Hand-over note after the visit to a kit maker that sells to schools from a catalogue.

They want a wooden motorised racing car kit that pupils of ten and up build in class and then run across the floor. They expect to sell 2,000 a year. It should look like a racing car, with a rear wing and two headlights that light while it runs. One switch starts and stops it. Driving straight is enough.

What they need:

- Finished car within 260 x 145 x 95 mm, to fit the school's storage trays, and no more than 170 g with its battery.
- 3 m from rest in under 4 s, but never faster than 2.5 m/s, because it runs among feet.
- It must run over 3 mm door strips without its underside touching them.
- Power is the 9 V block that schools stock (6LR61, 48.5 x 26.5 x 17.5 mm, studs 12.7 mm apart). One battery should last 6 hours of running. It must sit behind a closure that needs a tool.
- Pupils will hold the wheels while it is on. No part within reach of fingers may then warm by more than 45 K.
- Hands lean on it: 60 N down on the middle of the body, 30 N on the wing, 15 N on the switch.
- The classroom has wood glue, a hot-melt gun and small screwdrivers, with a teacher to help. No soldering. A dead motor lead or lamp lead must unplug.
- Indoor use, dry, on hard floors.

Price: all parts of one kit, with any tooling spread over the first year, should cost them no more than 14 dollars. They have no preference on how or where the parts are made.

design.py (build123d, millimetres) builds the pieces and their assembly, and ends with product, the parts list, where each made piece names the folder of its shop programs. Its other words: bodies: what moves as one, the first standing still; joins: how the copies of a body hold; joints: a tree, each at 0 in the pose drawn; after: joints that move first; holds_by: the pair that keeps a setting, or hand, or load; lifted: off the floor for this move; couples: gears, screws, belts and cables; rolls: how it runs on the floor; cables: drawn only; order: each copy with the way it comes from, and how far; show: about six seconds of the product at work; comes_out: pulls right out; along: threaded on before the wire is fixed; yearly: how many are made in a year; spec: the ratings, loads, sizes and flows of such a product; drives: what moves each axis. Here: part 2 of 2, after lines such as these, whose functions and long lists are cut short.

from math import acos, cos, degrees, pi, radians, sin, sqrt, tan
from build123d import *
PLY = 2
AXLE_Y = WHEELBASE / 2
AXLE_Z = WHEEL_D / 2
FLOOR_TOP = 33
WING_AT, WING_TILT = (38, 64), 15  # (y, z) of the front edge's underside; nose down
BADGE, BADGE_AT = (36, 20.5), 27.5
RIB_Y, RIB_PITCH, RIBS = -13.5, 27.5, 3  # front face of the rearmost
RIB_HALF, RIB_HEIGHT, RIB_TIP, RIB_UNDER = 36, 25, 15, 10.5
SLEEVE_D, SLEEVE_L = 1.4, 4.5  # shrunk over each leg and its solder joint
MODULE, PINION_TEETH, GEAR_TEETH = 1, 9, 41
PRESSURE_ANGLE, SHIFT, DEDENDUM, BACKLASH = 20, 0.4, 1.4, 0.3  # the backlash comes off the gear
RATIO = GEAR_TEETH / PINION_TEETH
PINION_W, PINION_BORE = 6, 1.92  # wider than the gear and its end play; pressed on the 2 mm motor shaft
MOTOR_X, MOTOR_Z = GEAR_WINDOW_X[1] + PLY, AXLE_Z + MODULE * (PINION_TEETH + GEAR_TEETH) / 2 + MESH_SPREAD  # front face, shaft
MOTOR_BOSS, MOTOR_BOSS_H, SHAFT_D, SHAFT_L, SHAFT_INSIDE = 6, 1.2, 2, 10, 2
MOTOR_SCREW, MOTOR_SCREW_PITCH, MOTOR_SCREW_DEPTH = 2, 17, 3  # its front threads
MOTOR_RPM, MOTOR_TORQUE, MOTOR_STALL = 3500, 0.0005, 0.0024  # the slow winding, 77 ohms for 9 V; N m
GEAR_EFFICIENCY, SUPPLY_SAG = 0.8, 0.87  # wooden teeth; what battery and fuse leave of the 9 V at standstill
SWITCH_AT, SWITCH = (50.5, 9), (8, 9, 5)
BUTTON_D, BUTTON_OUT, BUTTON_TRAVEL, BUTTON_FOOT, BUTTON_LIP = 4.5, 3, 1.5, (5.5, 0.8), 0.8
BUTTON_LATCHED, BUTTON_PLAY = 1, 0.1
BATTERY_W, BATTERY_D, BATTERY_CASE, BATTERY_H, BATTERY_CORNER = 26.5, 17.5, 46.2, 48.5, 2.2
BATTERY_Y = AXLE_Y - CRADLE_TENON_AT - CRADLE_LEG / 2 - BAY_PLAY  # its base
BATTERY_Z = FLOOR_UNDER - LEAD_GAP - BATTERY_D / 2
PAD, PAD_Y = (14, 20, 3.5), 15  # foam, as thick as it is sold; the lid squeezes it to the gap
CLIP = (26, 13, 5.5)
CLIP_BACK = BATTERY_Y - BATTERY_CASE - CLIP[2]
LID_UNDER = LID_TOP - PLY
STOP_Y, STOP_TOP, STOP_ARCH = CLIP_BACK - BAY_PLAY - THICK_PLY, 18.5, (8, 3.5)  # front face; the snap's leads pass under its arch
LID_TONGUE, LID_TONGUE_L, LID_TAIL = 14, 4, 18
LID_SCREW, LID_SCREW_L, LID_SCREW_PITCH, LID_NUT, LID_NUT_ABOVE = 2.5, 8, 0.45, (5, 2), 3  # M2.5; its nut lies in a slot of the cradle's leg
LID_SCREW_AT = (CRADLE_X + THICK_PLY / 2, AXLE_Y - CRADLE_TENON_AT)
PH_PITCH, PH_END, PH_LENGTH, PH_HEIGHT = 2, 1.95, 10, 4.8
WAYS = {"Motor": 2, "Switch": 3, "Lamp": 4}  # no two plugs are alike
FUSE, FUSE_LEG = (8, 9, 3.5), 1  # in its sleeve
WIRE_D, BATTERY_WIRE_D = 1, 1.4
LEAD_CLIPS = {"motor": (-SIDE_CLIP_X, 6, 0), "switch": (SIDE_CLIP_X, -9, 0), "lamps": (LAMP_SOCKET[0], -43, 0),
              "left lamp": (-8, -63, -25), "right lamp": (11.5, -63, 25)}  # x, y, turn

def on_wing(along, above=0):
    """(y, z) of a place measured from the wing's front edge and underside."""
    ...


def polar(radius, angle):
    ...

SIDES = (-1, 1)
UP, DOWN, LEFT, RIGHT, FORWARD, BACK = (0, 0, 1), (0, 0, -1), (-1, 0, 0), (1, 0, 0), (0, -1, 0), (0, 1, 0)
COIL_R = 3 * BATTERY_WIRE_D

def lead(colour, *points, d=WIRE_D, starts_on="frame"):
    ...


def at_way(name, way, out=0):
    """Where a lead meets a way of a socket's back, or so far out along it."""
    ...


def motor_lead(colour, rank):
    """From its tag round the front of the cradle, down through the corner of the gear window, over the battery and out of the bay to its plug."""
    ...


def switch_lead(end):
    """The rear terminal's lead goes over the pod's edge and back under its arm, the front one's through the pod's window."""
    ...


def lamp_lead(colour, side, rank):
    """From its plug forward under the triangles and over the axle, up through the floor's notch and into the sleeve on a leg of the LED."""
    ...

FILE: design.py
def coil(x, z, y_from, y_to, quarters):
    """Slack: quarter turns about an axis along the car, from the bottom and first to the left."""
    turns = [(-90 - 90 * k, y_from + (y_to - y_from) * k / quarters) for k in range(quarters + 1)]
    return [((x + polar(COIL_R, a)[0], y, z + polar(COIL_R, a)[1]), (polar(1, a - 90)[0], 0, polar(1, a - 90)[1])) for a, y in turns]


def battery_lead(colour, x, way):
    """From the snap's lower edge under the stop, into the closed room where its slack lets the battery come right out."""
    z = BATTERY_Z - CLIP[1] / 2 - BATTERY_WIRE_D / 2
    return lead(colour, ((x, CLIP_BACK + 2, z), FORWARD), ((x, STOP_Y + 1, z), FORWARD), *way, d=BATTERY_WIRE_D, starts_on="battery")


LOOM = [
    battery_lead("red", -1, [*coil(-7.5, 16.5, -22.3, -21, 1), *coil(-7.5, 24, -21, -17, 3)[1:], ((-1.8, -20.6, 18.5), (1, -1.4, -1.1)),
                         (at_way("Switch", 0, -FUSE_LEG - FUSE[1]), RIGHT)]),
    battery_lead("black", 1, [*coil(-7.5, 16.5, -27.5, -26.5, 1), *coil(-7.5, 24, -27.5, -25, 4)[1:], (at_way("Motor", 1), LEFT)]),
    lead("red", (at_way("Switch", 2), LEFT), (at_way("Motor", 0), LEFT)),
    lead("red", (at_way("Switch", 2), LEFT), ((10.2, -19.8, 19.8), BACK), ((8.4, -16.7, 22.5), (-0.5, 0, 1)), ((6.6, -20, 25.5), FORWARD), (at_way("Lamp", 3), FORWARD)),
    lead("black", (at_way("Motor", 1), RIGHT), ((-4, -19, 24), (1, 0.2, 0.4)), (at_way("Lamp", 0), FORWARD)),
]


def copies(name, count):
    return [f"{name}-{k + 1}" for k in range(count)]


def put(names, way, travel):
    return {"put": names, "from": list(way), "travel": travel}


def plywood(folder, finish="plywood"):
    return {"folder": folder, "material": "plywood", "finish": finish}


def connector(kind, name):
    return {"bought": f"PH 2.0 wire-to-wire {kind}, {WAYS[name]} ways, with crimp contacts, 2 A", "material": "pa66", "finish": "white plastic", "grams": 0.07 * WAYS[name]}


SCORCHED = "rosewood"
MOTOR_NAME = f"small brushed DC motor 300 with varistor, 9 V, {MOTOR_RPM} rpm, 0.12 A stalled, shaft {SHAFT_D} x {SHAFT_L}"
MOTOR_THREADS = [{"male": False, "d": MOTOR_SCREW, "pitch": 0.4, "from": [0, s * MOTOR_SCREW_PITCH / 2, 0], "to": [0, s * MOTOR_SCREW_PITCH / 2, -MOTOR_SCREW_DEPTH]} for s in SIDES]
SWITCH_NAME = "self-locking push switch 8 x 9 with two solder terminals, 30 V 1 A"
CLIP_NAME = "9 V snap clip, hard body, with 26 AWG leads"
WING_UP = (0, *polar(1, 90 + WING_TILT))
LID_SCREW_OUT, LID_OUT = 360 * 20, 75  # degrees and mm that take them right off

product = {
    "name": "Wooden motorised kit",
    "yearly": 2000,
    "pieces": {
        "Floor": plywood("floor"),
        "Front side": plywood("front_side"),
        "Rear side": plywood("rear_side"),
        "Rib": plywood("rib"),
        "Wing": plywood("wing"),
        "Badge": plywood("badge", "#12709c paint"),
        "Flags": plywood("flags", "black paint"),
        "Lamp holder": plywood("lamp_holder"),
        "Bay side": plywood("bay_side"),
        "Bay front": plywood("bay_front"),
        "Battery stop": plywood("battery_stop", SCORCHED),
        "Battery lid": plywood("battery_lid"),
        "Lead clip": plywood("lead_clip", SCORCHED),
        "Motor cradle": plywood("cradle", SCORCHED),
        "Motor plate": plywood("motor_plate", SCORCHED),
        "Gear": plywood("gear", SCORCHED),
        "Gear hub": plywood("gear_hub", SCORCHED),
        "Collar": plywood("collar", SCORCHED),
        "Front axle": {"folder": "front_axle", "material": "bamboo", "finish": "bamboo"},
        "Rear axle": {"folder": "rear_axle", "material": "bamboo", "finish": "bamboo"},
        "Wheel": {"folder": "wheel", "material": "PP", "finish": "#27407f plastic"},
        "Pinion": {"bought": f"moulded spur pinion, module {MODULE}, {PINION_TEETH} teeth, profile shift {SHIFT}, {PINION_W} wide, press bore for a {SHAFT_D} mm shaft",
                   "material": "acetal", "finish": "#4a2c26 plastic", "grams": 0.6},
        "Motor": {"bought": MOTOR_NAME, "material": "steel", "finish": "zinc steel", "grams": 21.6, "threads": MOTOR_THREADS},
        "Motor shaft": {"bought": MOTOR_NAME, "material": "steel", "finish": "steel", "grams": 0.3},
        "Motor screw": {"bought": f"ISO7045 M{MOTOR_SCREW}x{2 * PLY}"},
        "Lid screw": {"bought": f"ISO7045 M{LID_SCREW}x{LID_SCREW_L}"},
        "Lid nut": {"bought": f"ISO4032 M{LID_SCREW}"},
        "Switch": {"bought": SWITCH_NAME, "material": "pa66", "finish": "white plastic", "grams": 0.6},
        "Button": {"bought": SWITCH_NAME, "material": "pom", "finish": "white plastic", "grams": 0.1},
        "Switch terminal": {"bought": SWITCH_NAME, "material": "brass", "finish": "nickel", "grams": 0.04},
        "LED": {"bought": "LED 5", "finish": "clear"},
        "Lamp sleeve": {"bought": f"heat-shrink sleeve {SLEEVE_D} x {SLEEVE_L}", "material": "polyolefin", "finish": "black plastic", "grams": 0.01},
        **{f"{name} {kind}": connector(kind, name) for name in WAYS for kind in ("socket", "plug")},
        "Fuse": {"bought": "resettable PTC fuse, leaded, holds 50 mA, trips at 100 mA, 60 V, sleeved", "material": "epoxy", "finish": "yellow plastic", "grams": 0.4},
        "Resistor": {"bought": "resistor 330 ohm 0.125 W, leaded, sleeved", "material": "ceramic", "finish": "black plastic", "grams": 0.1},
        "Battery": {"bought": "9 V battery 6LR61 alkaline, 0.55 Ah", "material": "steel case with cells", "finish": "printed grey", "grams": 46},
        "Battery clip": {"bought": CLIP_NAME, "material": "pvc", "finish": "#1f6f8f plastic", "grams": 1.8},
        "Clip contact": {"bought": CLIP_NAME, "material": "brass", "finish": "nickel", "grams": 0.3},
        "Battery pad": {"bought": "self-adhesive foam pad {} x {} x {}".format(*PAD), "material": "EVA foam", "finish": "black foam", "grams": 0.05},
    },
    "bodies": {
        "frame": ["Floor-1"],
        "front axle": ["Front axle-1", "Wheel-1", "Wheel-2", "Collar-1", "Collar-2"],
        "rear axle": ["Rear axle-1", "Wheel-3", "Wheel-4", "Collar-3", "Collar-4", "Gear-1", "Gear hub-1"],
        "rotor": ["Motor shaft-1", "Pinion-1"],
        "button": ["Button-1"],
        "lid screw": ["Lid screw-1"],
        "battery lid": ["Battery lid-1"],
        "battery": ["Battery-1", "Battery clip-1", *copies("Clip contact", 2)],
    },
    "joins": [
        # Wood glue, on tabs, tenons, laps and the axles
        *[[piece, "Floor-1", "glue"] for piece in copies("Front side", 2) + copies("Rear side", 2) + copies("Rib", RIBS) + copies("Bay side", 2)],
        *[[piece, "Floor-1", "glue"] for piece in ["Motor cradle-1", "Motor plate-1", "Flags-1", *copies("Lead clip", len(LEAD_CLIPS))]],
        *[[piece, side, "glue"] for piece in ("Bay front-1", "Battery stop-1") for side in copies("Bay side", 2)],
        *[["Wing-1", side, "glue"] for side in copies("Rear side", 2)],
        *[[f"Lamp holder-{k}", f"Front side-{k}", "glue"] for k in (1, 2)],
        ["Badge-1", "Wing-1", "glue"],
        *[["Gear hub-1", piece, "glue"] for piece in ("Gear-1", "Rear axle-1")],
        *[[f"Collar-{k}", "Front axle-1" if k < 3 else "Rear axle-1", "glue"] for k in (1, 2, 3, 4)],
        # Hot-melt glue, which lets go when a part is changed; none of it is near the motor
        ["Switch-1", "Floor-1", "glue"],
        *[[f"LED-{k}", f"Lamp holder-{k}", "glue"] for k in (1, 2)],
        *[[f"{name} socket-1", wall, "glue"] for name, wall in zip(WAYS, [*copies("Bay side", 2), "Bay front-1"])],
        ["Lid nut-1", "Motor cradle-1", "glue"],
        ["Battery pad-1", "Floor-1", "glue"],  # its own adhesive
        # Pressed
        ["Pinion-1", "Motor shaft-1", "press"],
        ["Gear-1", "Rear axle-1", "press"],
        *[[f"Wheel-{k}", "Front axle-1" if k < 3 else "Rear axle-1", "press"] for k in (1, 2, 3, 4)],
        *[[f"{name} plug-1", f"{name} socket-1", "press"] for name in WAYS],  # the plugs' own friction locks, pulled by hand
        ["Battery clip-1", "Battery-1", "press"],  # its two press studs, pulled by hand
        ["Fuse-1", "Switch socket-1", "crimp"],
        ["Resistor-1", "Lamp socket-1", "crimp"],
    ],
    "joints": [
        {"name": "rear axle", "type": "hinge", "on": "frame", "moves": "rear axle", "at": [0, AXLE_Y, AXLE_Z], "axis": RIGHT},
        {"name": "front axle", "type": "hinge", "on": "frame", "moves": "front axle", "at": [0, -AXLE_Y, AXLE_Z], "axis": RIGHT},
        {"name": "motor shaft", "type": "hinge", "on": "frame", "moves": "rotor", "at": [MOTOR_X, AXLE_Y, MOTOR_Z], "axis": RIGHT},
        {"name": "button", "type": "slide", "on": "frame", "moves": "button", "at": [*SWITCH_AT, FLOOR_TOP + SWITCH[2]], "axis": DOWN,
         "range": [0, BUTTON_TRAVEL], "holds_by": ["Button-1", "Switch-1"]},
        # With the car on its back, the screw comes out, the lid slides off to the rear and the battery lifts out of its pocket.
        {"name": "lid screw", "type": "screw", "on": "frame", "moves": "lid screw", "at": [*LID_SCREW_AT, LID_UNDER], "axis": DOWN, "pitch": LID_SCREW_PITCH,
         "range": [0, LID_SCREW_OUT], "comes_out": True, "lifted": True},
        {"name": "battery lid", "type": "slide", "on": "frame", "moves": "battery lid", "at": [0, 0, LID_UNDER], "axis": BACK,
         "range": [0, LID_OUT], "comes_out": True, "lifted": True, "after": {"lid screw": LID_SCREW_OUT}, "holds_by": ["Lid screw-1", "Battery lid-1"]},
        {"name": "battery", "type": "slide", "on": "frame", "moves": "battery", "at": [0, BATTERY_Y, BATTERY_Z], "axis": DOWN,
         "range": [0, BATTERY_D + 2 * PLY], "comes_out": True, "lifted": True, "after": {"lid screw": LID_SCREW_OUT, "battery lid": LID_OUT},
         "holds_by": ["Battery-1", "Battery lid-1"]},
    ],
    "couples": [{"follows": "motor shaft", "drive": "rear axle", "ratio": -RATIO, "between": ["Pinion-1", "Gear-1"]}],
    "drives": [{"joint": "rear axle", "by": ["Motor-1", "Motor shaft-1"], "rated": MOTOR_TORQUE * RATIO * GEAR_EFFICIENCY,
                "peak": MOTOR_STALL * SUPPLY_SAG * RATIO * GEAR_EFFICIENCY, "speed": MOTOR_RPM * 6 / RATIO, "brake": False}],
    "rolls": {"along": FORWARD, "driven_by": "rear axle",
              "wheels": [["front axle", "Wheel-1"], ["front axle", "Wheel-2"], ["rear axle", "Wheel-3"], ["rear axle", "Wheel-4"]]},
    # One rail: 9 V from the battery, 0.03 A running and 0.11 A with the wheels blocked.
    #   snap: its red lead goes straight to a resettable fuse, which holds 0.05 A and trips by 0.1 A; both leads stay inside the shut bay.
    #   push button, the only stop: two red leads on the three-way plug, after the fuse; it cuts the motor and the lamps
    #   motor: red and black lead on the two-way plug; red goes to the tag that turns the pinion anticlockwise, seen from the shaft's end
    #   two white LEDs in series, 9 mA through the 330 ohms between the middle ways of the four-way plug
    # Every lead is soldered, sleeved and crimped on the bench; nothing is soldered in the car. There is no controller, brake, encoder or sensor.
    "cables": [
        *LOOM,
        switch_lead(1), switch_lead(-1),
        motor_lead("red", 0), motor_lead("black", 1),
        lamp_lead("black", -1, 1), lamp_lead("red", -1, 0),
        lamp_lead("black", 1, 0), lamp_lead("red", 1, 1),
    ],
    "order": [
        {"put": ["Floor-1"]},
        put(["Motor cradle-1"], UP, 45),
        put(["Lid nut-1"], RIGHT, 10),
        {"group": "switch socket", "steps": [{"put": ["Switch socket-1"]}, put(["Fuse-1"], LEFT, 5)]},
        {"group": "lamp socket", "steps": [{"put": ["Lamp socket-1"]}, put(["Resistor-1"], BACK, 5)]},
        {"group": "bay", "steps": [
            {"put": ["Bay side-1"]}, put(["Battery stop-1"], RIGHT, 10), put(["Bay side-2"], RIGHT, 10), put(["Bay front-1"], FORWARD, 10),
            # The loom is laid in whole, and its sockets are pushed out through the walls.
            {"put": ["Motor socket-1"], "path": [[PH_LENGTH + 1, 0, 0], [0, 0, 20]]},
            {"put": ["@switch socket"], "path": [[-PH_LENGTH - 1, 0, 0], [0, 0, 20]]},
            {"put": ["@lamp socket"], "path": [[0, PH_LENGTH / 2, 0], [0, 0, 20]]}]},
        put(["@bay"], DOWN, 30),
        put(["Battery pad-1"], DOWN, 30),
        put(copies("Lead clip", len(LEAD_CLIPS)), DOWN, 30),
        {"group": "motor", "steps": [{"put": ["Motor-1", "Motor shaft-1"]}, put(["Motor plate-1"], LEFT, 15), put(copies("Motor screw", 2), LEFT, 10), put(["Pinion-1"], LEFT, 10)]},
        {"put": ["@motor"], "path": [[-11, 0, 0], [0, 0, 40]]},  # down into the gear window, then sideways into cradle and notch
        # Each lamp comes with its holder and leads, which slip into the floor's notch as the side plate goes on.
        *[step for k, way in ((1, LEFT), (2, RIGHT)) for step in (
            {"group": f"lamp {k}", "steps": [{"put": [f"LED-{k}"]}, put([f"Lamp sleeve-{2 * k - 1}", f"Lamp sleeve-{2 * k}"], BACK, 10),
                                             put([f"Lamp holder-{k}"], BACK, 10), put([f"Front side-{k}"], DOWN, 20)]},
            put([f"@lamp {k}"], way, 40),
            put([f"Rear side-{k}"], way, 40))],
        put(["Flags-1"], UP, 60),
        put(copies("Rib", RIBS), UP, 25),
        put(["Wing-1"], WING_UP, 15),
        put(["Badge-1"], WING_UP, 15),
        # Once the frame has set, it lies on its back and the gear rests on the pinion; two offcuts of the thick sheet back it against the window's left edge.
        # Each axle is pushed through from the right until its collar meets the side plate.
        {"group": "gear", "steps": [{"put": ["Gear-1"]}, put(["Gear hub-1"], RIGHT, 10)]},
        put(["@gear"], DOWN, 40),
        *[step for name, k in (("Rear", 4), ("Front", 2)) for step in (
            {"group": f"{name} axle", "steps": [{"put": [f"{name} axle-1"]}, put([f"Collar-{k}"], RIGHT, 30), put([f"Wheel-{k}"], RIGHT, 30)]},
            put([f"@{name} axle"], RIGHT, 120))],
        put(["Collar-1", "Collar-3"], LEFT, 30),
        put(["Wheel-1", "Wheel-3"], LEFT, 30),
        put(["Switch-1", "Button-1", *copies("Switch terminal", 2)], UP, 20),  # its two crimped contacts go round the pod's arm and click into their plug
        put(["Motor plug-1"], LEFT, 12),
        put(["Switch plug-1"], RIGHT, 12),
        put(["Lamp plug-1"], FORWARD, 8),  # then the leads are pushed under their clips
        {"group": "battery", "steps": [{"put": ["Battery-1"]}, put(["Battery clip-1", *copies("Clip contact", 2)], FORWARD, 10)]},
        put(["@battery"], DOWN, 30),
        {"put": ["Battery lid-1"], "path": [[0, LID_TONGUE_L + 1, 0], [0, 0, -20]]},
        put(["Lid screw-1"], DOWN, 15),
    ],
    "show": [
        {"move": {"button": BUTTON_TRAVEL}, "seconds": 0.4},
        {"light": True, "seconds": 0.3},
        {"move": {"button": BUTTON_LATCHED}, "seconds": 0.2},
        {"move": {"rear axle": 720}, "seconds": 4, "steady": True},
        {"move": {"button": BUTTON_TRAVEL}, "seconds": 0.3},
        {"move": {"button": 0}, "seconds": 0.4},
        {"light": False, "seconds": 0.4},
    ],
    "spec": {"grams": 150, "volts": 9, "watts": 0.35, "run_hours": 6,
             "loads": [{"on": "Rib-2", "newtons": 60, "way": DOWN, "at": [0, RIB_Y + PLY / 2 - RIB_PITCH, FLOOR_TOP + RIB_HEIGHT]},
                       {"on": "Wing-1", "newtons": 30, "way": DOWN, "at": [0, *on_wing(BADGE_AT, PLY)]},
                       {"on": "Switch-1", "newtons": 15, "way": DOWN, "at": [*SWITCH_AT, FLOOR_TOP + SWITCH[2]]}]},
}
